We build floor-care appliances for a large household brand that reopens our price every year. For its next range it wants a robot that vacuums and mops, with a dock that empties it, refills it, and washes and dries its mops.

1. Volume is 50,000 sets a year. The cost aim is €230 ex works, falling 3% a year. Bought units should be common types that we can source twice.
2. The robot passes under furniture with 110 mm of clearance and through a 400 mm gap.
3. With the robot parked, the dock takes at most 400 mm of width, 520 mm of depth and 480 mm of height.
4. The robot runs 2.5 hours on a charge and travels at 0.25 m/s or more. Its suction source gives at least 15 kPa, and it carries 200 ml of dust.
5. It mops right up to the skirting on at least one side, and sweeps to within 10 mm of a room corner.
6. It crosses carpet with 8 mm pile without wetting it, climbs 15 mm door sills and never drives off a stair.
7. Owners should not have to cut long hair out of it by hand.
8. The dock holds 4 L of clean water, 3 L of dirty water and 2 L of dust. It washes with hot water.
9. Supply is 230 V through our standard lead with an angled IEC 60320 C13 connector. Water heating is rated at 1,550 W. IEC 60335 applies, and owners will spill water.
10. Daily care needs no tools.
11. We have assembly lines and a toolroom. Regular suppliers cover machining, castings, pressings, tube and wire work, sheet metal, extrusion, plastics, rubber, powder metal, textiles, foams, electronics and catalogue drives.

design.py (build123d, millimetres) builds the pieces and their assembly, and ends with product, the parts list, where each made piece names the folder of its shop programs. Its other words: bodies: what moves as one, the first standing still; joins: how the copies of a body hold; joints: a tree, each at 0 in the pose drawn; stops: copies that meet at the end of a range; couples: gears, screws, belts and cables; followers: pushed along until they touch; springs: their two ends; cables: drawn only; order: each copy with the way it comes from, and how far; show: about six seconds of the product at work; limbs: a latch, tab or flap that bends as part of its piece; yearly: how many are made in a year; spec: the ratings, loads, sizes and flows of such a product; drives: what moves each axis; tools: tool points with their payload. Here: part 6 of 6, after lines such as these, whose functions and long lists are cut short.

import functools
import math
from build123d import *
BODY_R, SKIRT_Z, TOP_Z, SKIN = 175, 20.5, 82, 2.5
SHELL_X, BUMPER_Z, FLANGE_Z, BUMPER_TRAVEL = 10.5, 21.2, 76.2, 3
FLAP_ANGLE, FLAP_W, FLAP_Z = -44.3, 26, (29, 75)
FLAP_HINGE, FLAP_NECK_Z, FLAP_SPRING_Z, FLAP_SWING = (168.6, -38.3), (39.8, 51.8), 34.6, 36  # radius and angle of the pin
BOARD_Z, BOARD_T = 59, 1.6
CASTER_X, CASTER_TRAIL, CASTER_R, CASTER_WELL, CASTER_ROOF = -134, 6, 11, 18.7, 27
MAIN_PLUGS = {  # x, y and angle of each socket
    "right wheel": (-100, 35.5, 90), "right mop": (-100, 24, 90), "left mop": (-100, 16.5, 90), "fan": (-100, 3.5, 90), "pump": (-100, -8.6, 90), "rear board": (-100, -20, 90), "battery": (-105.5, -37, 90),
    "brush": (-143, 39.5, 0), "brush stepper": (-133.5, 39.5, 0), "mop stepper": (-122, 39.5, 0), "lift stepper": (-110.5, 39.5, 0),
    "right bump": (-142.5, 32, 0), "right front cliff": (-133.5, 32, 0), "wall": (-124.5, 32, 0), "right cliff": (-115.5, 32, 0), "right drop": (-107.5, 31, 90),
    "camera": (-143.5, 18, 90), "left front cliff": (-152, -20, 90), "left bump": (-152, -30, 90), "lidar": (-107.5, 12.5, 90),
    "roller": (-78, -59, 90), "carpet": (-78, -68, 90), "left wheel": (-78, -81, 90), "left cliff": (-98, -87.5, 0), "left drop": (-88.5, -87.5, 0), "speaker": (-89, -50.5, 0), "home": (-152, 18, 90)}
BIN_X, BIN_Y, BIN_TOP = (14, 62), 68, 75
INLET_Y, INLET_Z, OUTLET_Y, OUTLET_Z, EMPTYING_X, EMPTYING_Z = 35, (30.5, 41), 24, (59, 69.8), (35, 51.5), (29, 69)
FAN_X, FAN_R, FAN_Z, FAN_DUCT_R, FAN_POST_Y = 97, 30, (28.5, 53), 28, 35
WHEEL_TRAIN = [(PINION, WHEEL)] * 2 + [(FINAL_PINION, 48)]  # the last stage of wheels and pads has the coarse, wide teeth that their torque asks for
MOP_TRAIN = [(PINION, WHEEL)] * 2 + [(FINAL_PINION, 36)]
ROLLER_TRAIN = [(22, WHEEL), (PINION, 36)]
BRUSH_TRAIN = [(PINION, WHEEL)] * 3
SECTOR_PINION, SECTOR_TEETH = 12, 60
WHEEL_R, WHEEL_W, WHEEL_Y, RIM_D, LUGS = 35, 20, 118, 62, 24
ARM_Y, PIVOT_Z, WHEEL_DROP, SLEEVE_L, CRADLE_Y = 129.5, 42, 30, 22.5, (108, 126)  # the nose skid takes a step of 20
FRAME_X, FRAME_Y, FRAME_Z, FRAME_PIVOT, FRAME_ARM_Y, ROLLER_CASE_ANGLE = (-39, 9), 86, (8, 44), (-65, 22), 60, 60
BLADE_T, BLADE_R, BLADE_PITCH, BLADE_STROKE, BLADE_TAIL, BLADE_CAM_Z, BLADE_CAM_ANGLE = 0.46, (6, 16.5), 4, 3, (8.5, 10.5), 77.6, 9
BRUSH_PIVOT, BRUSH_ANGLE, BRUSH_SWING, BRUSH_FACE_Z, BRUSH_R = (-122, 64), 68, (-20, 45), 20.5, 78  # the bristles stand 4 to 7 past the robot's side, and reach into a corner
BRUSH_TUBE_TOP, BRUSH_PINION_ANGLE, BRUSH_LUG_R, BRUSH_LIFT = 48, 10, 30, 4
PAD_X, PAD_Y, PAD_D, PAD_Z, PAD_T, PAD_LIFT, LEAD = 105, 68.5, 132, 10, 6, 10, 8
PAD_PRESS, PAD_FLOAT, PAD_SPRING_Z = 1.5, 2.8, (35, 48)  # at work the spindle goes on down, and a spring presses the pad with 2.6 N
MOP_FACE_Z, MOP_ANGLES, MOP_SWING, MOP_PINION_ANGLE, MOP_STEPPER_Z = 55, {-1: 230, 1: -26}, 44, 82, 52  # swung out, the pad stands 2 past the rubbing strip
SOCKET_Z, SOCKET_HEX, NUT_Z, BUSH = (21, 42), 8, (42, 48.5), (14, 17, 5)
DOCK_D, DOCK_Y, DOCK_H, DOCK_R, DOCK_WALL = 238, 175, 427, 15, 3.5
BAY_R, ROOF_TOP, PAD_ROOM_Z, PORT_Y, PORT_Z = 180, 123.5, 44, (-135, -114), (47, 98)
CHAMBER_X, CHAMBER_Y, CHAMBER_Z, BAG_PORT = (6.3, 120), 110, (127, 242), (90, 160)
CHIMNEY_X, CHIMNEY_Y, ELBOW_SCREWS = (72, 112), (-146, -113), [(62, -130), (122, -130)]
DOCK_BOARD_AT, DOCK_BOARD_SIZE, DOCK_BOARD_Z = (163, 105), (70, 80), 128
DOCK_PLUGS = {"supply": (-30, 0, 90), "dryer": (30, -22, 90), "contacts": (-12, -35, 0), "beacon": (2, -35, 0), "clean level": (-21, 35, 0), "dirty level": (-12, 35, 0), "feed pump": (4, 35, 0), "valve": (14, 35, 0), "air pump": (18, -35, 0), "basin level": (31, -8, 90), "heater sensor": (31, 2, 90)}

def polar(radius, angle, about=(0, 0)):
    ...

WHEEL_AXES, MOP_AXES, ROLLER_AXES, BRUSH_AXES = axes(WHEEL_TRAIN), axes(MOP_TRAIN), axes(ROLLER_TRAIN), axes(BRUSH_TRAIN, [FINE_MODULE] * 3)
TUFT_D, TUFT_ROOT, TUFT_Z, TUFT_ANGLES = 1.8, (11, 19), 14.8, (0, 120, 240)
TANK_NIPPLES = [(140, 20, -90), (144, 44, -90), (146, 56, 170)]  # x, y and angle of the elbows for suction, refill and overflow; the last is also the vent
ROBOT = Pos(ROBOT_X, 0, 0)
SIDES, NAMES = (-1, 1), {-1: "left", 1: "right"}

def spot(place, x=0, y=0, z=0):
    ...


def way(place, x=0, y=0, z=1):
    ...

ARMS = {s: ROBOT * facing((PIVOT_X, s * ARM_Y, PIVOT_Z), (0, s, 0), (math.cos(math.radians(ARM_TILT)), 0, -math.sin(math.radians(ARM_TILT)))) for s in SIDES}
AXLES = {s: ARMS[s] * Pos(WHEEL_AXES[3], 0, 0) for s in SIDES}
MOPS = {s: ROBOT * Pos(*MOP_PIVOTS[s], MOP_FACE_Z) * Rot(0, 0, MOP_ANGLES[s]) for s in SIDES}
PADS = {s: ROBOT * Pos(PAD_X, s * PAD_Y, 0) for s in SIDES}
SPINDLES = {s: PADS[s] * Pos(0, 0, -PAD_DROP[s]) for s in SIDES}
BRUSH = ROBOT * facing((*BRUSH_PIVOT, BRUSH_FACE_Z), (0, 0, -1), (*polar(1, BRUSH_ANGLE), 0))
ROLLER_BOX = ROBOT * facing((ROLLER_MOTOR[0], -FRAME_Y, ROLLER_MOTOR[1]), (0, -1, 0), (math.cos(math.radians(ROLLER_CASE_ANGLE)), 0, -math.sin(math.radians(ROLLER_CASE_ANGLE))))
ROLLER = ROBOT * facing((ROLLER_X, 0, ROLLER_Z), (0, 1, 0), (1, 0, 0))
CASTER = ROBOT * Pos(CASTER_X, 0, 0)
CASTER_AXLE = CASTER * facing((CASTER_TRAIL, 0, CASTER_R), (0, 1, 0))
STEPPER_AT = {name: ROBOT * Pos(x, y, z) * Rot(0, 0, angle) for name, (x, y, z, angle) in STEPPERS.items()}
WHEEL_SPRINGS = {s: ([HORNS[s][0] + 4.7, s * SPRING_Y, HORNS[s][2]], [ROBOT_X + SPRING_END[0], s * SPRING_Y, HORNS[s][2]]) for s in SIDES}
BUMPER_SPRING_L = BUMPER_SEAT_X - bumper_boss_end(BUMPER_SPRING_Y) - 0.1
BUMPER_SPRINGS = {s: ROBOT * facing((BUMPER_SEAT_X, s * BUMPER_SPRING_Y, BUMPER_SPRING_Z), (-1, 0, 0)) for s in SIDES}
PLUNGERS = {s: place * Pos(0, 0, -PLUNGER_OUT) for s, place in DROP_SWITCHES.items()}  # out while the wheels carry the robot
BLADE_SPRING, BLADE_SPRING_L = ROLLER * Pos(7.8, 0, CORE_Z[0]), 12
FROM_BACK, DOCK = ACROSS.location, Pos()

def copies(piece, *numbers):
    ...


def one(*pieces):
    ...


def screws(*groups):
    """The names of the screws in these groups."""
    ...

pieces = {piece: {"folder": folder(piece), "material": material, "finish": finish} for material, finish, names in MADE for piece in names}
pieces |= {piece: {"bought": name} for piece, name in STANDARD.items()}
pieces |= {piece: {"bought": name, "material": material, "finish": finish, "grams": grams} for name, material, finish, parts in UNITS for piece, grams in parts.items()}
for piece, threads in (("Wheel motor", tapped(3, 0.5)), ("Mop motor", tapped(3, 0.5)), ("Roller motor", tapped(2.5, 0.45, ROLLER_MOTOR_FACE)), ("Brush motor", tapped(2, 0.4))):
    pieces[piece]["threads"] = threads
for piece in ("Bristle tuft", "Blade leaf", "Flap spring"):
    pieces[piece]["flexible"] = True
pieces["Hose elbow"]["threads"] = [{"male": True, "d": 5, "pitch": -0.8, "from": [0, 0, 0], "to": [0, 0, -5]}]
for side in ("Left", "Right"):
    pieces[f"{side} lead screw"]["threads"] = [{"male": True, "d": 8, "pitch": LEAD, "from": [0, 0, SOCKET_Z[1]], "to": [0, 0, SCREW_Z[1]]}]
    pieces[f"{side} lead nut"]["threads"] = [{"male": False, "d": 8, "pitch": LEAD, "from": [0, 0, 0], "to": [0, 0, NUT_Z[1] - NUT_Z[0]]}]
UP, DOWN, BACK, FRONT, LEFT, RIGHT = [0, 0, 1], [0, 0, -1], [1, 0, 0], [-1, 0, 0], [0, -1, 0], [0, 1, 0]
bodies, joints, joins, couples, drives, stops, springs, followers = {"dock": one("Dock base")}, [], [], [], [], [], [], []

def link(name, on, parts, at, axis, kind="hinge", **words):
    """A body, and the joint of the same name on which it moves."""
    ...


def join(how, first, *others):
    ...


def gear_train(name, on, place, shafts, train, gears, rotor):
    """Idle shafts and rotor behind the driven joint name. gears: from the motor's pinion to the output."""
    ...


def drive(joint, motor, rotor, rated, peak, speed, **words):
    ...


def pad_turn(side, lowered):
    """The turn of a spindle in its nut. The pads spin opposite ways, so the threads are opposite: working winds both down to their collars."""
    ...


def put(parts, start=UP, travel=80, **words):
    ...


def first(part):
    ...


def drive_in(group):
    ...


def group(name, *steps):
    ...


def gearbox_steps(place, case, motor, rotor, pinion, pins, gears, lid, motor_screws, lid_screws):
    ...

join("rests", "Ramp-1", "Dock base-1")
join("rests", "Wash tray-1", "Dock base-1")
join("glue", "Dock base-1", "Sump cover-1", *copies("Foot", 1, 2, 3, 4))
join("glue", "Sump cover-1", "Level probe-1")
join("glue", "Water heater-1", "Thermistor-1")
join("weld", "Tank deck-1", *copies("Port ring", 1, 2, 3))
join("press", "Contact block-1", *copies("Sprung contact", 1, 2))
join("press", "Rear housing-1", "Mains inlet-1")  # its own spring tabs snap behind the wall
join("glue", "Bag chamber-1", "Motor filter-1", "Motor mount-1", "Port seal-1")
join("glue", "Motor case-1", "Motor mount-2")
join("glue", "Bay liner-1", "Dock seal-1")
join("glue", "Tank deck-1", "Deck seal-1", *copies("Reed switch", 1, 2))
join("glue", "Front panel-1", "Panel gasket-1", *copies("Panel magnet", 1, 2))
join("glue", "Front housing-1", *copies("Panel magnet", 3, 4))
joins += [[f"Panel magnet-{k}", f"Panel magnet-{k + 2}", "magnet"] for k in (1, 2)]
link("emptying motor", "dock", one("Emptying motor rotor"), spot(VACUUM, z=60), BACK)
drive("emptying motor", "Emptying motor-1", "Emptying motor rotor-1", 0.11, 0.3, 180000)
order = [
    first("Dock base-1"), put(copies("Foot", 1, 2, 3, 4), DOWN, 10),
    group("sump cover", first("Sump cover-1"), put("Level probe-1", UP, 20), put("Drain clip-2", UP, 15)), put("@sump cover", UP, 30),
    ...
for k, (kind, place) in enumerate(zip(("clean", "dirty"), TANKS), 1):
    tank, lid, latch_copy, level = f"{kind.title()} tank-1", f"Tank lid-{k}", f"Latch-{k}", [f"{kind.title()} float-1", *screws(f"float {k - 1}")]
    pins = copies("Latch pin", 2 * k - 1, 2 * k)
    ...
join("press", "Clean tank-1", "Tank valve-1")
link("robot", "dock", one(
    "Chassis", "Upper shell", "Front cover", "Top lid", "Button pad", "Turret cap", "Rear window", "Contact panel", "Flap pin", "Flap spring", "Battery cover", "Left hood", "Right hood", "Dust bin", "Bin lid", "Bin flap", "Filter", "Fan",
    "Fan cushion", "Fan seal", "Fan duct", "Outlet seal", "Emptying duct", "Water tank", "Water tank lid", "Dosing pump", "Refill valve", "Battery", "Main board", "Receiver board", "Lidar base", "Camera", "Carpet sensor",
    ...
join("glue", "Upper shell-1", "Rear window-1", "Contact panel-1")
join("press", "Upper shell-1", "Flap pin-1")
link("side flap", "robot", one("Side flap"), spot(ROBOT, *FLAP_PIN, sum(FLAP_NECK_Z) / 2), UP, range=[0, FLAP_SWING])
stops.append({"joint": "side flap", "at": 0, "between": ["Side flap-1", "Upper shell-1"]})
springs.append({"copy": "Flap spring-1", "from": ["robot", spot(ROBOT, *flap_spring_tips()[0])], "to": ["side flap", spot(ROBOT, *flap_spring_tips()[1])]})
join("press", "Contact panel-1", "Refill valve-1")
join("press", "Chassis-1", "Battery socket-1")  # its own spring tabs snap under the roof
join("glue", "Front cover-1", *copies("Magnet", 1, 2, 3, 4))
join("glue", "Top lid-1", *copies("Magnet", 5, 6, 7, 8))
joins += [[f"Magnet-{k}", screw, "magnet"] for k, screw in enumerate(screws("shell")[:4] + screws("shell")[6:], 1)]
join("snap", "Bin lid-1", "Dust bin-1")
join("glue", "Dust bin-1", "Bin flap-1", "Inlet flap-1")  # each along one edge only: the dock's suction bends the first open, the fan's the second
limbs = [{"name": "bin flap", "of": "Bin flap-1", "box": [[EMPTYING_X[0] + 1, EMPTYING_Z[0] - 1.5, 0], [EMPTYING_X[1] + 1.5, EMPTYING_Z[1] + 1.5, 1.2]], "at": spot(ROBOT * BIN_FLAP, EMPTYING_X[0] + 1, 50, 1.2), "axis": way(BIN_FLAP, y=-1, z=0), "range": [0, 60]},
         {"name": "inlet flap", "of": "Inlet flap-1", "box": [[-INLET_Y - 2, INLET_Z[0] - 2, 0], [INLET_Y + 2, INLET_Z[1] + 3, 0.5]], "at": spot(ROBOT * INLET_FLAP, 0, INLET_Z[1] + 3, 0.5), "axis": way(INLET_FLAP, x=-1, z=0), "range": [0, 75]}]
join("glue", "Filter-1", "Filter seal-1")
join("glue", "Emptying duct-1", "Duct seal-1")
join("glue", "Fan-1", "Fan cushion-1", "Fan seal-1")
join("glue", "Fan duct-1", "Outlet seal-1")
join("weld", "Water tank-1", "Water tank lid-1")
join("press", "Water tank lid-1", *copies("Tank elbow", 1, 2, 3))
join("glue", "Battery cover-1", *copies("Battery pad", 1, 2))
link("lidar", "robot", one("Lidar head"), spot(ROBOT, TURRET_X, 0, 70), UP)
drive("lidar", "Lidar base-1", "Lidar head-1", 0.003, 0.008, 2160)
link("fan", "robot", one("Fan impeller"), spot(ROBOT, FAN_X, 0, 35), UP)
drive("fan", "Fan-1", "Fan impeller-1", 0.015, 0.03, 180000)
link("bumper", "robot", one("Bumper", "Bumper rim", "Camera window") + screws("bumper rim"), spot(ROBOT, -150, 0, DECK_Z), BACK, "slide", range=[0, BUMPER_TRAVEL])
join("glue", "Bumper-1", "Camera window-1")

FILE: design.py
stops += [{"joint": "bumper", "at": at, "between": ["Bumper-1", "Upper shell-1"]} for at in (0, BUMPER_TRAVEL)]
link("caster swivel", "robot", one("Caster fork", "Caster stem", "Caster clip", "Caster axle"), spot(CASTER, z=CASTER_ROOF + 5), UP)
link("caster wheel", "caster swivel", one("Caster wheel"), spot(CASTER_AXLE), RIGHT)
join("press", "Caster fork-1", "Caster stem-1", "Caster axle-1")
built = [group("caster", first("Caster fork-1"), put("Caster stem-1", DOWN, 30), put("Caster wheel-1", DOWN, 30), put("Caster axle-1", LEFT, 30))]

for k, s in enumerate(SIDES, 1):
    side, place, out = NAMES[s], ARMS[s], [0, s, 0]
    # Wheel module
    case, lid, hood, motor, rotor, output = f"Wheel arm-{k}", f"{side.title()} arm lid-1", f"{side.title()} hood-1", f"Wheel motor-{k}", f"Wheel motor rotor-{k}", f"Wheel gear-{k}"
    pins, gears, inner, outer = copies("Gear pin", 2 * k - 1, 2 * k), [f"Compound gear-{k}", f"Final compound gear-{k}"], f"Wheel bearing inner ring-{k}", f"Wheel bearing outer ring-{k}"
    link(f"{side} suspension", "robot", [case, lid, motor, outer, *pins, *screws(f"{side} arm lid", f"{side} wheel motor")], spot(place, z=-11), RIGHT, range=[0, WHEEL_DROP], lifted=True)
    link(f"{side} wheel", f"{side} suspension", [output, inner, f"Gear pin-{8 + k}", f"Wheel hub-{k}", f"Tyre-{k}", *screws(f"{side} wheel")], spot(AXLES[s], z=-2.5), out)
    gear_train(f"{side} wheel", f"{side} suspension", place, WHEEL_AXES, WHEEL_TRAIN, [f"Motor pinion-{k}", *gears, output], rotor)
    drive(f"{side} wheel", motor, rotor, 0.45, 0.9, 490)
    join("press", case, outer, *pins)
    join("press", output, inner, f"Gear pin-{8 + k}")
    join("overmould", f"Tyre-{k}", f"Wheel hub-{k}")
    stops += [{"joint": f"{side} suspension", "at": 0, "between": [case, hood]}, {"joint": f"{side} suspension", "at": WHEEL_DROP, "between": [lid, "Chassis-1"]}]
    link(f"{side} drop switch", "robot", [f"Drop switch plunger-{k}"], spot(PLUNGERS[s], z=5), UP, "slide", range=[0, 1.5])
    followers.append({"joint": f"{side} drop switch", "between": [f"Drop switch plunger-{k}", case], "toward": -1})
    springs.append({"copy": f"Wheel spring-{k}", "from": [f"{side} suspension", WHEEL_SPRINGS[s][0]], "to": ["robot", WHEEL_SPRINGS[s][1]]})
    springs.append({"copy": f"Bumper spring-{k}", "from": ["robot", spot(BUMPER_SPRINGS[s])], "to": ["bumper", spot(BUMPER_SPRINGS[s], z=BUMPER_SPRING_L)]})
    built += [group(f"{side} wheel", first(f"Wheel hub-{k}"), {"put": [f"Tyre-{k}"], "in_place": "poured"}),
              group(f"{side} wheel module", first(case), put([inner, outer], way(place, z=-1), 20), put(output, out, 40), put(f"Gear pin-{8 + k}", out, 25),
                    *gearbox_steps(place, case, motor, rotor, f"Motor pinion-{k}", pins, gears[::-1], lid, f"{side} wheel motor", f"{side} arm lid"), put(f"@{side} wheel", way(place, z=-1), 30), drive_in(f"{side} wheel"))]
    # Mop unit
    place, case, lid, motor, rotor, output = MOPS[s], f"Mop gearcase-{k}", f"{side.title()} mop lid-1", f"Mop motor-{k}", f"Mop motor rotor-{k}", f"Mop gear-{k}"
    pins, gears, bushes = copies("Gear pin", 2 * k + 3, 2 * k + 4), [f"Compound gear-{k + 2}", f"Final compound gear-{k + 2}"], copies("Spindle bush", 2 * k - 1, 2 * k)
    spindle, nut = one(f"{side.title()} lead screw", f"{side.title()} lead nut")
    fixed, carrier = [case, lid, motor, f"Lip seal-{k}", *pins, *bushes, *screws(f"{side} mop lid", f"{side} mop motor")], "robot" if s < 0 else "pad swing"
    if s < 0:
        bodies["robot"] += fixed
    else:
        link("pad swing", "robot", fixed, spot(place), UP, range=[0, MOP_SWING])
    link(f"{side} pad", carrier, [output, nut], spot(PADS[s], z=MOP_FACE_Z), UP)
    link(f"{side} pad lift", f"{side} pad", [spindle, f"Pad socket-{k}", f"Pad spring-{k}"], spot(PADS[s], z=NUT_Z[0] + 4), UP, "screw", lifted=True,
         pitch=-s * LEAD, range=sorted(pad_turn(s, lowered) for lowered in (0, 1)), holds_by=[f"Lip seal-{k}", f"Pad socket-{k}"])  # the seal holds the spindle while the nut turns
    link(f"{side} pad float", f"{side} pad lift", [f"Pad magnet-{k}", f"Pad holder-{k}", f"Hook tape-{k}", f"Mop pad-{k}", *screws(f"{side} holder")], spot(SPINDLES[s], z=SOCKET_Z[0] + 8), UP, "slide",
         range=[0, PAD_FLOAT], **({"after": {"left pad lift": pad_turn(s, 0.5)}} if s < 0 else {}))
    stops += [{"joint": f"{side} pad float", "at": at, "between": [f"Pad magnet-{k}", other]} for at, other in ((0, f"Pad socket-{k}"), (PAD_FLOAT, spindle))]
    springs.append({"copy": f"Pad spring-{k}", "from": [f"{side} pad float", spot(SPINDLES[s], z=PAD_SPRING_Z[0])], "to": [f"{side} pad lift", spot(SPINDLES[s], z=PAD_SPRING_Z[1])]})
    gear_train(f"{side} pad", carrier, place, MOP_AXES, MOP_TRAIN, [f"Motor pinion-{k + 2}", *gears, output], rotor)
    drive(f"{side} pad", motor, rotor, 0.25, 0.6, 1080)
    join("press", case, f"Lip seal-{k}", *pins, *bushes)
    join("press", output, nut)
    join("press", f"Pad socket-{k}", spindle)
    join("glue", f"Hook tape-{k}", f"Pad holder-{k}", f"Mop pad-{k}")  # the pad clings to the hooks, and is peeled off by hand
    join("magnet", f"Pad magnet-{k}", *screws(f"{side} holder"))  # pulled off by hand
    built += [group(f"{side} spindle", first(output), put([spindle, nut], DOWN, 40)), group(f"{side} socket", first(f"Pad socket-{k}"), put(f"Pad magnet-{k}", UP, 20), put(f"Pad spring-{k}", UP, 20)),
              group(f"{side} mop unit", first(case), put(bushes[1], UP, 25), put(bushes[0], DOWN, 15), put(f"Lip seal-{k}", DOWN, 10), put(f"@{side} spindle", UP, 50), put(f"@{side} socket", DOWN, 30),
                    *gearbox_steps(place, case, motor, rotor, f"Motor pinion-{k + 2}", pins, gears[::-1], lid, f"{side} mop motor", f"{side} mop lid")),
              group(f"{side} pad", first(f"Pad holder-{k}"), drive_in(f"{side} holder"), put(f"Hook tape-{k}", DOWN, 15), put(f"Mop pad-{k}", DOWN, 15))]
link("pad swing pinion", "robot", one("Mop stepper shaft", "Mop pinion"), spot(STEPPER_AT["mop"]), UP)
couples.append({"follows": "pad swing pinion", "drive": "pad swing", "ratio": -SECTOR_TEETH / SECTOR_PINION, "between": ["Mop pinion-1", "Right mop lid-1"]})
join("press", "Mop pinion-1", "Mop stepper shaft-1")
drive("pad swing", "Mop stepper-1", "Mop stepper shaft-1", 0.58, 0.7, 10)  # pad and floor ask 0.46; at a knock of 17 N the clutch slips, and the home sensor finds the arm again

# Side brush
link("brush arm", "robot", one("Brush arm", "Brush arm lid", "Brush sector", "Brush motor") + copies("Short gear pin", 1, 2) + screws("brush lid", "brush motor"), spot(BRUSH, z=-14), UP, "turn-slide",
     range={"turn": list(BRUSH_SWING), "slide": [0, BRUSH_LIFT + 0.5]})
followers.append({"joint": "brush arm.slide", "between": ["Brush sector-1", "Chassis-1"], "toward": -1})
link("brush swing pinion", "robot", ["Stepper shaft-2", "Swing pinion-1"], spot(STEPPER_AT["brush"]), UP)
couples.append({"follows": "brush swing pinion", "drive": "brush arm.turn", "ratio": -SECTOR_TEETH / SECTOR_PINION, "between": ["Swing pinion-1", "Brush sector-1"]})
drive("brush arm.turn", "Stepper-2", "Stepper shaft-2", 0.18, 0.23, 18)
link("side brush", "brush arm", one("Brush gear", "Side brush") + copies("Bristle tuft", 1, 2, 3) + ["Washer-5"] + screws("side brush"), spot(BRUSH, BRUSH_AXES[3], 0, 12), DOWN)
gear_train("side brush", "brush arm", BRUSH, BRUSH_AXES, BRUSH_TRAIN, ["Brush pinion-1", "Fine gear-1", "Fine gear-2", "Brush gear-1"], "Brush motor rotor-1")
drive("side brush", "Brush motor-1", "Brush motor rotor-1", 0.035, 0.1, 1200)
join("press", "Brush arm-1", *copies("Short gear pin", 1, 2))
join("glue", "Brush arm-1", "Brush sector-1")
join("press", "Side brush-1", *copies("Bristle tuft", 1, 2, 3))  # each with its anchor wire
built.append(group("side brush", first("Side brush-1"), *(put(f"Bristle tuft-{k}", way(BRUSH, *polar(1, a), 0), 12) for k, a in enumerate(TUFT_ANGLES, 1))))
join("press", "Swing pinion-1", "Stepper shaft-2")
built.append(group("brush arm", first("Brush arm-1"), *gearbox_steps(BRUSH, "Brush arm-1", "Brush motor-1", "Brush motor rotor-1", "Brush pinion-1", copies("Short gear pin", 1, 2),
                                                                     ["Fine gear-1", "Fine gear-2", "Brush gear-1"], "Brush arm lid-1", "brush motor", "brush lid")))

# Roller, its lift and its hair cutter
link("roller lift", "robot", one("Roller frame", "Roller guard", "Inlet seal", "Roller gearcase", "Roller gearcase lid", "Roller motor", "Roller gear pin", "Roller bearing outer ring", "Bearing block", "One-way clutch",
                                 "Idle bearing outer ring") + copies("Frame pin", 1, 2) + screws("roller lid", "roller case", "roller motor"), spot(ROBOT, FRAME_PIVOT[0], 0, FRAME_PIVOT[1]), LEFT, range=[0, 7.5])
link("lift cam", "robot", ["Stepper shaft-1", "Lift cam-1"], spot(STEPPER_AT["lift"]), UP, range=[0, 180])
followers.append({"joint": "roller lift", "between": ["Roller frame-1", "Lift cam-1"], "toward": -1})
drive("lift cam", "Stepper-1", "Stepper shaft-1", 0.04, 0.05, 90)
link("roller", "roller lift", one("Roller gear", "Roller bearing inner ring", "Roller core", "Drive cap", "Idle cap", "Roller pin", "Idle bearing inner ring", "Fixed blade", "Blade spring") + copies("Roller fin", 1, 2, 3, 4)
     + copies("Blade leaf", 1, 2) + screws("drive cap", "idle cap"),
     spot(ROLLER), LEFT)
gear_train("roller", "roller lift", ROLLER_BOX, ROLLER_AXES, ROLLER_TRAIN, ["Roller pinion-1", "Compound gear-5", "Roller gear-1"], "Roller motor rotor-1")
drive("roller", "Roller motor-1", "Roller motor rotor-1", 0.08, 0.25, 7200)
link("blade cam", "roller", one("Blade cam"), spot(ROLLER, z=85), RIGHT)  # in reverse the clutch holds the cam while the roller turns
link("hair blade", "roller", one("Sliding blade"), spot(ROLLER, 9), LEFT, "slide", range=[0, BLADE_STROKE])
followers.append({"joint": "hair blade", "between": ["Sliding blade-1", "Blade cam-1"], "toward": -1})
springs.append({"copy": "Blade spring-1", "from": ["roller", spot(BLADE_SPRING)], "to": ["hair blade", spot(BLADE_SPRING, z=BLADE_SPRING_L)]})
join("press", "Lift cam-1", "Stepper shaft-1")
join("press", "Roller frame-1", "Frame pin-1", "Frame pin-2")
join("snap", "Roller guard-1", "Roller frame-1")
join("glue", "Roller frame-1", "Inlet seal-1")
join("press", "Roller gearcase-1", "Roller gear pin-1", "Roller bearing outer ring-1")
join("press", "Roller gear-1", "Roller bearing inner ring-1")
join("press", "Roller pin-1", "Idle cap-1", "Idle bearing inner ring-1")
join("press", "Bearing block-1", "One-way clutch-1", "Idle bearing outer ring-1")
built += [
    group("bearing block", first("Bearing block-1"), put(one("Idle bearing inner ring", "Idle bearing outer ring"), LEFT, 20), put("One-way clutch-1", LEFT, 20), put("Blade cam-1", LEFT, 20)),
    group("roller", first("Roller core-1"), put(copies("Roller fin", 1, 2, 3, 4), RIGHT, 160), put("Drive cap-1", LEFT, 20), drive_in("drive cap"), put("Blade spring-1", RIGHT, 160), put("Fixed blade-1", RIGHT, 160), put("Sliding blade-1", RIGHT, 160),
          put(copies("Blade leaf", 1, 2), RIGHT, 160), put("Idle cap-1", RIGHT, 20), drive_in("idle cap"), put("Roller pin-1", RIGHT, 40), put("@bearing block", RIGHT, 30)),
    group("roller drive", first("Roller gearcase-1"), put(one("Roller bearing inner ring", "Roller bearing outer ring"), RIGHT, 20), put("Roller gear-1", LEFT, 25),
          *gearbox_steps(ROLLER_BOX, "Roller gearcase-1", "Roller motor-1", "Roller motor rotor-1", "Roller pinion-1", one("Roller gear pin"), ["Compound gear-5"], "Roller gearcase lid-1", "roller motor", "roller lid")),
    group("roller unit", first("Roller frame-1"), put("Inlet seal-1", BACK, 15), put("Frame pin-1", LEFT, 40), put("Frame pin-2", RIGHT, 40), put("@roller", DOWN, 50), put("@roller drive", LEFT, 60), drive_in("roller case")),
    group("fan", first(one("Fan", "Fan impeller")), put("Fan cushion-1", DOWN, 10), put("Fan seal-1", UP, 10)),
    group("fan duct", first("Fan duct-1"), put("Outlet seal-1", FRONT, 10)),
    group("emptying duct", first("Emptying duct-1"), put("Duct seal-1", RIGHT, 10)),
    group("water tank", first("Water tank-1"), put("Water tank lid-1", UP, 10), put(copies("Tank elbow", 1, 2, 3), UP, 15)),
    group("contact panel", first("Contact panel-1"), put("Refill valve-1", FRONT, 15), put(copies("Charging contact", 1, 2), FRONT, 10), drive_in("contacts")),
    group("rear window", first("Rear window-1"), put("Receiver board-1", FRONT, 10), drive_in("receiver board")),
    group("shell", first("Upper shell-1"), put("@contact panel", FRONT, 30), put("@rear window", FRONT, 30), put("Side flap-1", FRONT, 30), put("Flap spring-1", DOWN, 20), put("Flap pin-1", DOWN, 30),
          put("Turret cap-1", UP, 20), drive_in("turret"),
          put(one("Lidar base", "Lidar head"), DOWN, 80), drive_in("lidar")),
    group("bumper", first("Bumper-1"), put("Camera window-1", BACK, 30)),
    group("bin", first("Dust bin-1"), put("Bin flap-1", LEFT, 10), {"put": ["Inlet flap-1"], "path": [[5, 0, 0], [0, 0, 60]]},
          group("filter", first("Filter-1"), put("Filter seal-1", BACK, 10)), put("@filter", UP, 60), put("Bin lid-1", UP, 20)),
    group("battery cover", first("Battery cover-1"), put(copies("Battery pad", 1, 2), UP, 10)),
    group("front cover", first("Front cover-1"), put(copies("Magnet", 1, 2, 3, 4), DOWN, 10)),
    group("top lid", first("Top lid-1"), put(copies("Magnet", 5, 6, 7, 8), DOWN, 10)),
]
order += built + [group(
    "robot", first("Chassis-1"), put("@caster", DOWN, 40), put("Caster clip-1", FRONT, 12),
    put(copies("Cliff sensor", 1, 2, 3, 4, 5) + one("Carpet sensor")), drive_in("floor sensors"), put(copies("Bump switch", 1, 2) + one("Wall sensor", "Speaker", "Dosing pump")), drive_in("units"), put("Camera-1"), drive_in("camera"),
    *(step for k, name in ((1, "lift"), (2, "brush")) for step in (put([f"Stepper-{k}", f"Stepper shaft-{k}"]), drive_in(f"{name} stepper"))),
    put(one("Mop stepper", "Mop stepper shaft")), drive_in("mop stepper"), put("Home sensor-1"), drive_in("home sensor"), put("Counterweight-1"), drive_in("counterweight"), put("Lift cam-1"),
    put("@left wheel module"), put("@right wheel module"), put(one("Left hood", "Right hood")), drive_in("hoods"), *(put([f"Drop switch-{k}", f"Drop switch plunger-{k}"]) for k in (1, 2)), drive_in("drop switches"), put(copies("Wheel spring", 1, 2)),
    put("@roller unit"), drive_in("frame pivots"), put("@brush arm", DOWN, 50), put("Brush sector-1"), put("Swing pinion-1"),
    put("@fan"), put("@fan duct"), drive_in("fan duct"), put("@emptying duct"), drive_in("emptying duct"), put("@water tank"), drive_in("water tank"),
    put("@left mop unit"), drive_in("left mop"), put("@right mop unit"), put("Mop pinion-1"), put("Battery socket-1"), put("Main board-1"), put(copies("Washer", 1, 2, 3, 4)), drive_in("main board"), put(copies("Bumper spring", 1, 2)),
    put("@shell"), drive_in("shell"), put("@bumper"), put("Bumper rim-1", DOWN, 30), drive_in("bumper rim"), put("Battery-1", DOWN, 60), put("@battery cover", DOWN, 20), drive_in("battery cover"),
    put("Roller guard-1", DOWN, 20),
    put("@bin"), put("Button pad-1", UP, 30), put("@front cover", UP, 30), put("@top lid", UP, 30), put("@side brush", DOWN, 20), put("Washer-5", DOWN, 10), drive_in("side brush"), put("@left pad", DOWN, 30), put("@right pad", DOWN, 30)),
    put("@robot", FRONT, 100)]


def working(travel, turns, lowered):
    rolled = math.degrees(travel / WHEEL_R)
    return {"robot": travel, "left wheel": rolled, "right wheel": -rolled, "caster wheel": -math.degrees(travel / CASTER_R), "lidar": 540 * turns, "fan": 720 * turns, "roller": 540 * turns, "side brush": -360 * turns,
            "left pad": 240 * turns, "right pad": -240 * turns, "left pad lift": pad_turn(-1, lowered), "right pad lift": pad_turn(1, lowered),
            "left pad float": PAD_PRESS * lowered, "right pad float": PAD_PRESS * lowered}


# ---------------------------------------------------------------- Wiring and hoses
# Rails
#   mains 230 V 7 A: inlet, "mains", fused supply; its relays feed "heater" (1550 W) or "emptying motor" (600 W), never both; each is a sheathed cable with live, neutral and earth
#   dock 20 V 4 A: supply, "supply", dock board, which makes 5 V and 3.3 V, and 16.8 V, limited to 1.5 A, for the sprung contacts; these are dead until it finds the robot on them
#   battery 14.4 V 10 A peak: fused pack, its socket, "battery", main board; charged through the contacts, "rear board" and a switch on the main board
#   robot 5 V 2 A and 3.3 V 0.5 A: converter and regulator on the main board, fed by the pack or by the contacts; the power key or the dock starts them, and the controller shuts them off
# Loads, each on the cable of its name
#   wheels with their encoders (1.5 A), roller (2.2 A), mops (1.65 A), brush (0.4 A): one DRV8870 bridge each, whose shunt sets that limit and is read for a jam
#   lift, brush and mop steppers: ULN2003, 0.3 A a phase at most; fan: 4.2 A from the battery to its own driver, on two leads a pole, with a PWM and a tacho lead; pump: MOSFET on 5 V; speaker: PAM8302
#   lidar (serial) and camera (USB): 5 V and the navigation module; carpet, cliff, wall, bump and home sensors, drop switches, gyro and the two keys: the motion controller; the tail's cliff sensor reaches it through the receiver board
#   a key or a drop switch shuts the bridges off; a cliff brakes the wheels, and they then back off along the way that they came, as long as the tail's sensor sees floor
#   feed pump, air pump, valve, dryer: MOSFETs on the dock board; beacon, tank and basin levels, heater sensor: its controller
# The robot gives the dock its orders by infrared, from the receiver board to the beacon board. Water, heat and suction run only while the robot is on the contacts;
# water and heat also need the reeds of both tanks shut, the basin's probe dry and the heater under 80 C
def main_plug(name):
    return *MAIN_PLUGS[name][:2], BOARD_Z + BOARD_T


def dock_plug(name):
    return DOCK_BOARD_AT[0] + DOCK_PLUGS[name][0], DOCK_BOARD_AT[1] + DOCK_PLUGS[name][1], DOCK_BOARD_Z + BOARD_T

ROBOT_RUNS = {  # diameter, heading at the start and at the end, points on the way
    "battery": (3, BACK, DOWN, [(-105, -37, 65), (-89, -37, 65), (-81, -37, 57.5)]),
    "dip hose": (3, DOWN, DOWN, [(*TANK_NIPPLES[0][:2], 57), (*TANK_NIPPLES[0][:2], 28.5)]),
    "refill hose": (3, UP, RIGHT, [(163, 0, 42), (162.5, 2, 48.5), (161, 8.5, 53.5), (159, 22, 53), (159, 30, 52), (160, 39, 53), (160, 46, 56.5), (157, 53.5, 65), (150, 57, 71), (141, 57.5, 73), (131.5, 54.5, 72.5), (125, 48, 71.5), (123, 36, 70), (129.5, 28.5, 68), (139, 29.5, 66), (144, 39, 64.8)]),
    "suction hose": (3, UP, RIGHT, [(76.2, -64.8, 62), (79, -61, 71.5), (86, -51.5, 73), (104.5, -37, 47), (116.5, -28, 44.5), (127, -13, 55.5), (132.5, -4.5, 63.5), (140, 15, 64.8)]),
    "right drip hose": (3, UP, DOWN, [(84.5, -60, 62), (81.5, -57, 70.5), (72.5, -47.5, 73), (65.5, -36, 58), (91.5, -42, 30.5), (110, -36.5, 31), (122, -22.5, 43.5), (124, -19, 46.5), (128, -7, 55.5), (126, 10, 61), (120.5, 24, 61), (113, 35.5, 57), (104, 44.5, 50.5), (95.5, 50.5, 44), (85.5, 56, 34.5), (82, 58, 23.5)]),
    "left drip hose": (3, UP, DOWN, [(76.2, -55.2, 62), (73, -60, 72), (66, -70, 72), (63, -77, 59), (69, -76, 35), (70, -74, 23.5)]),
    "rear board": (2.2, UP, BACK, [main_plug("rear board"), (-101.5, -15.5, 70.5), (-103.5, 9, 71.5), (-80, 30, 58.5), (-71.5, 52.5, 58), (-60, 64, 58.5), (-32.5, 74, 59.5), (-2, 76.5, 57), (23, 76.5, 51), (50, 75, 44), (68, 71, 44), (89.5, 47, 57.5), (106, 32.5, 64.5), (128, 14.5, 67.5), (148, 2.5, 68.5), (160.5, 0, 68.7)]),
    "left mop": (1.6, UP, (0.7, -0.7, 0), [main_plug("left mop"), (-98.5, 21, 68.5), (-87, 42, 69), (-69, 56, 65.5), (-42, 66, 61.5), (-13, 71.5, 58), (9.5, 74, 55), (37, 75.5, 50.5), (71, 72, 45), (87.5, 62.5, 42.5), (106.5, 41, 40.5), (126, 16, 39), (130.5, -8.5, 36.5), (134.2, -14.8, 36)]),
    "right mop": (1.6, UP, (0.9, 0.3, 0), [main_plug("right mop"), (-98.5, 28, 69.5), (-91.5, 42.5, 73.5), (-67, 65.5, 60.5), (-43, 81, 52), (-19.5, 90.5, 46), (6, 93.5, 40.5), (33, 89, 36.5), (40.7, 90.1, 36)]),
    "pump": (1.4, UP, (-0.9, -0.5, 0), [main_plug("pump"), (-97.5, -18, 71), (-87.5, -23, 61.5), (-80, -3, 57.5), (-71, 10.5, 57.5), (-62, 19.5, 57), (-52, 28, 57), (-41, 37.5, 58.5), (-30, 48, 61), (-19.5, 57.5, 63), (-6, 67, 64.5), (8, 73, 64.5), (18.5, 75, 63.5), (32, 75, 60.5), (46, 74, 55.5), (59, 72.5, 51), (67.5, 67.5, 47.5), (73, 57.5, 44.5), (74, 43.5, 43), (71, 27.5, 42.5), (68, 15, 42.5), (65.5, -0.5, 42.5), (68, -14, 42.5), (75.5, -25.5, 42.5), (87.5, -38, 41.5), (90.5, -48.5, 40.5), (85.9, -56, 40)]),
    "left wheel": (2.2, UP, DOWN, [main_plug("left wheel"), (-73, -86, 70), (-65, -94, 66), (-63, -96.5, 50)]),
    "left contact": (1.2, FRONT, BACK, [(160.5, 23, 68.7), (153, 19.5, 68.5), (149.5, 10.5, 67.5), (152, -1.5, 63.5), (163.5, -17, 52.5), (159, -32, 55), (157, -35.5, 48), (162, -35, 44)]),
    "right wheel": (2.2, UP, DOWN, [main_plug("right wheel"), (-98, 40, 69), (-87, 62, 73), (-73, 84, 68), (-65, 94, 59), (-63, 96.5, 50)]),
    "right contact": (1.2, FRONT, (0.3, 0, -1), [(160.5, 25, 68.7), (152.5, 32.5, 68.5), (159, 36.5, 58), (162, 33, 45)]),
    "roller": (1.8, UP, LEFT, [main_plug("roller"), (-74, -55, 70), (-67, -49, 71), (-47, -39, 58), (-33, -39, 55), (-27, -48, 55)]),
    "brush": (1.4, UP, DOWN, [main_plug("brush"), (-139, 43, 69), (-130, 51, 70), (-118, 62, 54), (-115, 64, 39)]),
    "lift stepper": (1.8, UP, (0.5, -0.9, 0), [main_plug("lift stepper"), (-107, 43, 68), (-99, 49, 67), (-91, 51, 59), (-73, 45, 33), (-68, 41, 29), (-64, 35.4, 27.5)]),
    "brush stepper": (1.8, UP, (0.5, 0.9, 0), [main_plug("brush stepper"), (-130, 41, 68), (-121, 43, 71), (-109, 45, 65), (-99, 49, 49), (-95, 54, 43), (-91.8, 60, 40.8)]),
    "mop stepper": (1.8, UP, (0.9, -0.3, 0), [main_plug("mop stepper"), (-117, 41.5, 70.5), (-93.5, 54.5, 67), (-75, 61.5, 61), (-54, 68.5, 56.5), (-30.5, 76.5, 58), (-0.5, 88.5, 68.5), (19, 106.5, 73.5), (29.5, 130.5, 67), (38, 137, 49.5), (48.3, 134.8, 44)]),
    "lidar": (1.6, UP, RIGHT, [main_plug("lidar"), (-115, 9, 71.5), (-126, -8, 69), (-132, -30, 67), (-128, -48, 68), (-105, -61, 71), (-69.5, -49.5, 67.5), (-60, -33, 66)]),
    "camera": (1.6, UP, DOWN, [main_plug("camera"), (-146, 14, 69), (-152, 7, 67), (-154, 6, 56)]),
    "left front cliff": (1.2, UP, DOWN, [main_plug("left front cliff"), (-153.5, -25.5, 71), (-157.5, -38.5, 68.5), (-156, -39, 33.5)]),
    "right front cliff": (1.2, UP, DOWN, [main_plug("right front cliff"), (-135, 38, 68), (-144, 48, 62.5), (-155, 40, 40), (-156, 39, 33.5)]),
    "left cliff": (1.2, UP, DOWN, [main_plug("left cliff"), (-94, -90, 69), (-76, -101, 71), (-64, -110, 70), (-35, -135, 66), (-16, -150, 61), (-3, -155, 55), (14, -159, 42), (17, -160, 33.5)]),
    "right cliff": (1.2, UP, DOWN, [main_plug("right cliff"), (-114, 38, 69), (-107, 56, 68), (-92, 75, 66), (-72, 94, 66), (-52, 114, 66), (-31, 132, 64), (-4, 150, 57), (15, 159, 41), (17, 160, 33.5)]),
    "carpet": (1.2, UP, DOWN, [main_plug("carpet"), (-73, -63, 69), (-60, -48, 60), (-57, -32, 33), (-57, -30, 22)]),
    "wall": (1.2, UP, DOWN, [main_plug("wall"), (-124, 37, 70), (-118, 68, 74), (-108, 99, 67), (-99, 120, 53), (-97, 124, 42)]),
    "speaker": (1.2, UP, DOWN, [main_plug("speaker"), (-85, -52, 69), (-70, -57, 74), (-31, -72, 71), (-12, -81, 69), (11, -93, 66), (30, -104, 64), (44, -114, 61), (65, -131, 47), (68, -134, 37)]),
    "left bump": (1.2, UP, DOWN, [main_plug("left bump"), (-151, -34, 68.5), (-146, -56, 72), (-137, -84.5, 67), (-129.5, -96, 57), (-124, -100, 39)]),
    "left drop": (1.2, UP, BACK, [main_plug("left drop"), (-86, -92, 67), (-84, -108, 65), (-81, -128, 65), (-69.4, -135.5, 65)]),
    "right bump": (1.2, UP, DOWN, [main_plug("right bump"), (-140.5, 35, 67.5), (-130, 54.5, 68.5), (-125, 84, 63.5), (-124, 96, 54.5), (-124, 100, 39)]),
    "right drop": (1.2, UP, BACK, [main_plug("right drop"), (-105, 36, 69), (-93, 58, 69), (-83, 84, 68), (-82, 108, 66), (-81, 128, 65), (-69.4, 135.5, 65)]),
    "overflow hose": (3, (-1, 0.2, 0), DOWN, [(141.1, 56.9, 64.8), (121, 53.5, 64.5), (113.5, 41.5, 56.5), (122.5, 26.5, 36.5), (125.5, 24, 23.5)]),
    "home": (1.2, UP, LEFT, [main_plug("home"), (-150, 21, 68), (-136, 36.5, 72.5), (-105.5, 54, 66.5), (-81, 61.5, 63.5), (-53.5, 68.5, 63), (-24, 75.5, 62), (4.5, 79, 55.5), (31.5, 77, 45), (49, 75.5, 41.5), (81.5, 74.5, 47), (90, 62, 49)]),
    "tail cliff": (1.2, FRONT, DOWN, [(160.5, 11, 68.7), (157.7, 11, 67.5), (156.6, 11, 64.8), (157.4, 10.5, 52), (158.7, 10, 33.5)]),
}
# The fan's leads, by pin of its JST XH socket: two of AWG 22 (0.33 mm2) for each pole, as a contact bears 3 A, then AWG 28 for PWM and tacho
FAN_CORES = [(1.6, "red rubber")] * 2 + [(1.6, "black rubber")] * 2 + [(1, "blue rubber"), (1, "yellow rubber")]
XH_PITCH, XH_ROW, CORE_GAP, FAN_BEND_R = 2.5, -1, 0.1, 5
FAN_BOW, FAN_DIVE = (69.8, -50), (64.5, 50)  # height at which each bend starts, and its bearing: out of the plug's mouth, and in under the lidar
FAN_WAY = [  # x, y, z and roll of the leads' middle: flat under the lidar, on edge along the bin's well
    (-76, 9.5, 60, 0), (-56, 21, 60, 0), (-35, 35, 60, 0), (-17, 51, 60, 30), (-2, 65, 59.5, 70), (14, 71.5, 57, 90),
    (32, 72, 47, 90), (50, 72, 38, 90), (61, 71, 35, 90), (68.5, 62, 34, 90), (73.5, 44, 33.5, 90), (82, 26, 33.5, 90)]
FAN_ENTRY = (0.5, -0.9, 0)
DOCK_RUNS = {
    "left wash hose": (6, UP, DOWN, [(165, 32, 223), (182.5, 31, 251.5), (219, 26.5, 243.5), (225.5, 18.5, 179), (196, 6, 130), (183, 0, 114), (155.5, -13.5, 84.5), (146, -18.5, 66), (143.5, -21, 38.5)]),
    "right wash hose": (6, UP, DOWN, [(165, 42, 223), (150, 31.5, 248), (125.5, 14.5, 235.5), (138, 21, 172.5), (145, 9.5, 133.5), (150.5, 7.5, 101.5), (147.5, 16.5, 66.5), (143.5, 21, 38.5)]),
    "drain hose": (8, DOWN, DOWN, [(163.8, -108, 250.5), (167.5, -110.5, 214), (173, -113, 186), (180, -112, 156), (183.5, -106.5, 134), (183.5, -97.5, 117.5), (180, -84.5, 104.5), (170.5, -59.5, 89), (163, -42.5, 79), (153, -22, 61.5), (146, -8.5, 26.5)]),
    "air hose": (6, DOWN, DOWN, [(163.8, -138, 250.5), (165.5, -137, 219.5), (168.5, -134, 185.5), (169.5, -129, 147), (165, -125, 117.5), (152.5, -122, 82), (148, -121, 55)]),
    "clean hose": (6, DOWN, DOWN, [(69.2, -135, 250.5), (77, -136.5, 226), (109.5, -143, 193), (123.5, -143.5, 175), (141.5, -134, 135.5), (150, -114, 112), (155.5, -80.5, 100.5), (157.5, -36.5, 103), (156, 3.5, 110.5), (151.5, 45.5, 114), (149, 83.5, 105.5), (148, 111, 84), (148, 121, 55)]),
    "feed hose": (6, UP, DOWN, [(148, 135, 55), (146, 135, 73), (137, 135.5, 82.5), (124.5, 136.5, 84), (113.5, 137.5, 77), (109.2, 138.2, 64)]),
    "heater hose": (6, UP, DOWN, [(118.8, 138.2, 64), (139, 142.5, 95), (165.5, 121, 98.5), (154.5, 79, 87), (144.5, 60.5, 91), (141, 42, 99), (142, 12.5, 110.5), (141, 4, 127.5), (132, 15, 161.5), (128, 19.5, 177), (124.5, 21.5, 199), (129, 24, 240.5), (151, 41, 248.5), (165, 52, 223)]),
    "refill hose": (6, UP, FRONT, [(114, 146.5, 64), (128, 137.5, 94.5), (162, 112.5, 102.5), (184.5, 88, 92.5), (196, 60, 78), (188, 6, 60), (174.5, -4, 56), (138.5, 0, 55.5)]),
    "mains": (6, UP, FRONT, [(184.5, 150, 87.5), (171, 155, 119), (171, 155, 132), (170, 148.5, 158.5), (155.5, 145, 170.5), (114, 147, 163.5)]),
    "heater": (6, BACK, LEFT, [(114, 127, 193.5), (125, 124, 193), (143, 108, 193), (160, 82, 193), (164, 71, 193), (165, 61, 193.5)]),
    "emptying motor": (6, UP, (-0.8, -0.5, -0.3), [(100, 127, 212), (106.5, 122.5, 231.5), (132, 104, 247), (159.5, 82, 250.5), (180, 64, 248), (198, 47, 242), (212.5, 32, 234), (228.5, 7, 215), (213.5, -12.7, 200.8)]),
    "supply": (3, UP, FRONT, [dock_plug("supply"), (132, 107, 138), (130, 114, 146), (123, 124, 152), (114, 127, 153.5)]),
    "dryer": (2.4, UP, FRONT, [dock_plug("dryer"), (193.5, 75, 144.5), (194, 37.5, 147.5), (189.5, 10.5, 123.5), (186.5, 27, 85.5), (193, 42.5, 56.5), (183, 45, 50)]),
    "left contact": (1.6, UP, FRONT, [(150, 70, 129.6), (146.5, 66, 144), (138, 42.5, 157), (151, 10.5, 144.5), (164, 0, 122), (169, -6.5, 82.5), (160, -24.5, 62), (140, -33, 55.5)]),
    "right contact": (1.6, UP, FRONT, [(152, 70, 129.6), (149.5, 66.5, 138), (141.5, 56, 144.5), (137, 38.5, 145.5), (142.5, 22.5, 142.5), (155, 10, 134), (163, 4, 122), (164, 2.5, 102), (160.5, 7.5, 82), (156, 17.5, 67), (148, 30, 57.5), (140, 33, 55.5)]),
    "beacon": (1.6, UP, FRONT, [dock_plug("beacon"), (174, 68.5, 150), (188.5, 56.5, 160.5), (191.5, 33.5, 157.5), (168, -1, 122), (158, -19.5, 93.5), (144.6, -24, 87.4)]),
    "clean level": (1.4, UP, LEFT, [dock_plug("clean level"), (141.5, 140, 142), (135.5, 142, 174), (123, 147, 204), (106, 150.5, 223.5), (68, 150.5, 243.5), (46.5, 139, 252.5), (39.2, 121.5, 255.5)]),
    "feed pump": (1.6, UP, DOWN, [dock_plug("feed pump"), (169.5, 134, 146.5), (178.5, 111.5, 161), (190.5, 68.5, 162), (189.5, 31, 150), (172, 6, 122), (188, 27.5, 94), (195, 71.5, 89.5), (187, 101, 84), (176.5, 121, 70), (172, 128, 50.5)]),
    "air pump": (1.6, UP, DOWN, [dock_plug("air pump"), (186.5, 61.5, 145), (193, 38, 145), (193, -1.5, 116), (187.5, -30, 101), (182, -58, 93), (175, -101, 82), (172.5, -121, 68), (172, -128, 50.5)]),
    "valve": (1.6, UP, FRONT, [dock_plug("valve"), (178.5, 133, 145.5), (183, 112, 155), (190.5, 71, 150), (194.5, 19, 138.5), (186, 6, 122), (184.5, 26, 97), (185, 70, 84), (179, 88.5, 77.5), (160, 116, 65), (140, 135, 55.5), (124, 141, 52)]),
    "dirty level": (1.4, UP, LEFT, [dock_plug("dirty level"), (151, 140, 142), (152, 141, 172.5), (156, 147.5, 221), (158, 140, 245.5), (158.8, 121.5, 255.5)]),
    "basin level": (1.4, UP, DOWN, [dock_plug("basin level"), (195, 89.5, 146.5), (198, 60.5, 156), (197, 22, 139.5), (184, 2.5, 109.5), (162.5, 2, 75.5), (148, 6.5, 43), (146, 7, 29.5)]),
    "heater sensor": (1.4, UP, LEFT, [dock_plug("heater sensor"), (191, 105, 144), (171, 83, 168), (165, 66, 173)]),
}
SHEATHED = 2.4  # from this diameter on the cores lie in one sheath; the mains cables are H05VV-F 3G0.75
MOVING_ENDS = {"right mop": "pad swing", "left wheel": "left suspension", "right wheel": "right suspension", "roller": "roller lift", "brush": "brush arm"}


def cable(name, run, place, body, last_body):
    """A hose, a lead or a sheathed cable; thin runs from a socket are single cores side by side."""
    d, leaving, arriving, points = run
    legs = [(Vector(b) - Vector(a)).normalized() for a, b in zip(points, points[1:])]
    headings = [h.normalized() for h in (Vector(*leaving), *(a + b for a, b in zip(legs, legs[1:])), Vector(*arriving))]
    socket, strands = (MAIN_PLUGS | DOCK_PLUGS).get(name), {"white plastic" if name.endswith("hose") else "black rubber": 0}
    if socket and (d < SHEATHED or name == "battery"):
        d, strands = round(0.6 * d, 1), {"red rubber": -0.5, "black rubber": 0.5}  # signal cores are left off
    across = [Vector(*polar(d, socket[2])) if len(strands) > 1 else Vector()]
    for heading in headings[1:]:
        aside = across[-1] - heading * across[-1].dot(heading)
        across.append(aside.normalized() * d if aside.length else aside)
    return [{"d": d, "finish": finish, "through": [[last_body if p is points[-1] else body, spot(place, *(Vector(p) + aside * shift)), [round(v, 3) for v in heading]] for p, heading, aside in zip(points, headings, across)]}
            for finish, shift in strands.items()]


def lead_bend(start, heading, bearing, angle):
    """Points and headings along a bend that leaves an upright run."""
    ahead, aside = Vector(heading), Vector(*polar(1, bearing))
    return [(start + (ahead * sin + aside * (1 - cos)) * FAN_BEND_R, ahead * cos + aside * sin) for cos, sin in (polar(1, a) for a in range(0, angle + 1, 30))]


def fan_lead(pin):
    """One of the fan's leads: it bows over under the deck, dives beside the lidar, and runs on side by side with the others."""
    (d, finish), widths = FAN_CORES[pin], [core + CORE_GAP for core, _ in FAN_CORES]
    shift = sum(widths[:pin]) + (widths[pin] - sum(widths)) / 2
    foot = Vector(main_plug("fan")) + Vector(XH_ROW, (pin - (len(FAN_CORES) - 1) / 2) * XH_PITCH)
    run = [(foot, Vector(UP))] + lead_bend(Vector(foot.X, foot.Y, FAN_BOW[0]), UP, FAN_BOW[1], 180)
    run += lead_bend(run[-1][0] + Vector(0, 0, FAN_DIVE[0] - FAN_BOW[0]), DOWN, FAN_DIVE[1], 90)
    middle = [Vector(row[:3]) for row in FAN_WAY]
    legs = [(b - a).normalized() for a, b in zip(middle, middle[1:])]
    for point, heading, (*_, roll) in zip(middle, [legs[0], *(a + b for a, b in zip(legs, legs[1:])), Vector(FAN_ENTRY)], FAN_WAY):
        run.append((point + Vector(UP).cross(heading).normalized().rotate(Axis((0, 0, 0), heading), roll) * shift, heading.normalized()))
    return {"d": d, "finish": finish, "through": [["robot", spot(ROBOT, *point), [round(v, 3) for v in heading]] for point, heading in run]}


cables = [lead for name, run in ROBOT_RUNS.items() for lead in cable(name, run, ROBOT, "robot", MOVING_ENDS.get(name, "robot"))] + [lead for name, run in DOCK_RUNS.items() for lead in cable(name, run, DOCK, "dock", "dock")]
cables += [fan_lead(pin) for pin in range(len(FAN_CORES))]

product = {
    "name": "Robot vacuum and mop with washing and emptying dock",
    "yearly": 50000,
    "pieces": pieces, "bodies": bodies, "joins": joins, "joints": joints, "stops": stops, "couples": couples, "limbs": limbs, "followers": followers, "springs": springs, "drives": drives, "cables": cables, "order": order,
    "tools": [{"on": "Dust bin-1", "at": spot(ROBOT, sum(BIN_X) / 2, 0, 45), "payload_kg": 0.2}],
    "show": [
        {"move": working(60, 1, 1), "seconds": 1},
        {"move": working(260, 3, 1) | {"pad swing": MOP_SWING, "brush arm.turn": BRUSH_SWING[1]}, "seconds": 2},
        {"move": working(320, 4, 1) | {"pad swing": 0, "brush arm.turn": 0}, "seconds": 1},
        {"move": working(320, 5, 0) | {"brush arm.turn": BRUSH_SWING[0], "lift cam": 180, "blade cam": 720}, "seconds": 1},
        {"move": working(0, 6, 0) | {"emptying motor": 1440}, "seconds": 1.5},
    ],
    "spec": {"grams": 13000, "size": [None, 2 * BODY_R + 3, DOCK_H], "volts": 230, "watts": 1550, "run_hours": 2.5, "hot": {"Water heater-1": 75},
             "flows": [{"of": "air", "in": spot(ROBOT, FRAME_X[1] - 1, 0, sum(INLET_Z) / 2), "out": spot(ROBOT, BIN_X[0] + 24, 0, 50), "open": {"inlet flap": 75}, "bore": 8},  # roller to bin
                       {"of": "air", "in": spot(ROBOT, sum(EMPTYING_X) / 2, 8 - BIN_Y, 58), "out": spot(ROBOT, *polar(BODY_R + 1, FLAP_ANGLE - 2), 58), "open": {"bin flap": 60, "side flap": FLAP_SWING}, "bore": 10},  # bin to dock
                       {"of": "air", "in": spot(ROBOT, BIN_X[1] - 1, 0, sum(OUTLET_Z) / 2), "out": spot(ROBOT, FAN_X, 0, FAN_Z[1] + 4), "bore": 10},  # filter to fan
                       {"of": "air", "in": [CHIMNEY_X[0] + 20, -128, sum(PORT_Z) / 2], "out": [BAG_PORT[0], 1 - CHAMBER_Y, BAG_PORT[1]], "bore": 20}]},  # docked robot to bag
}
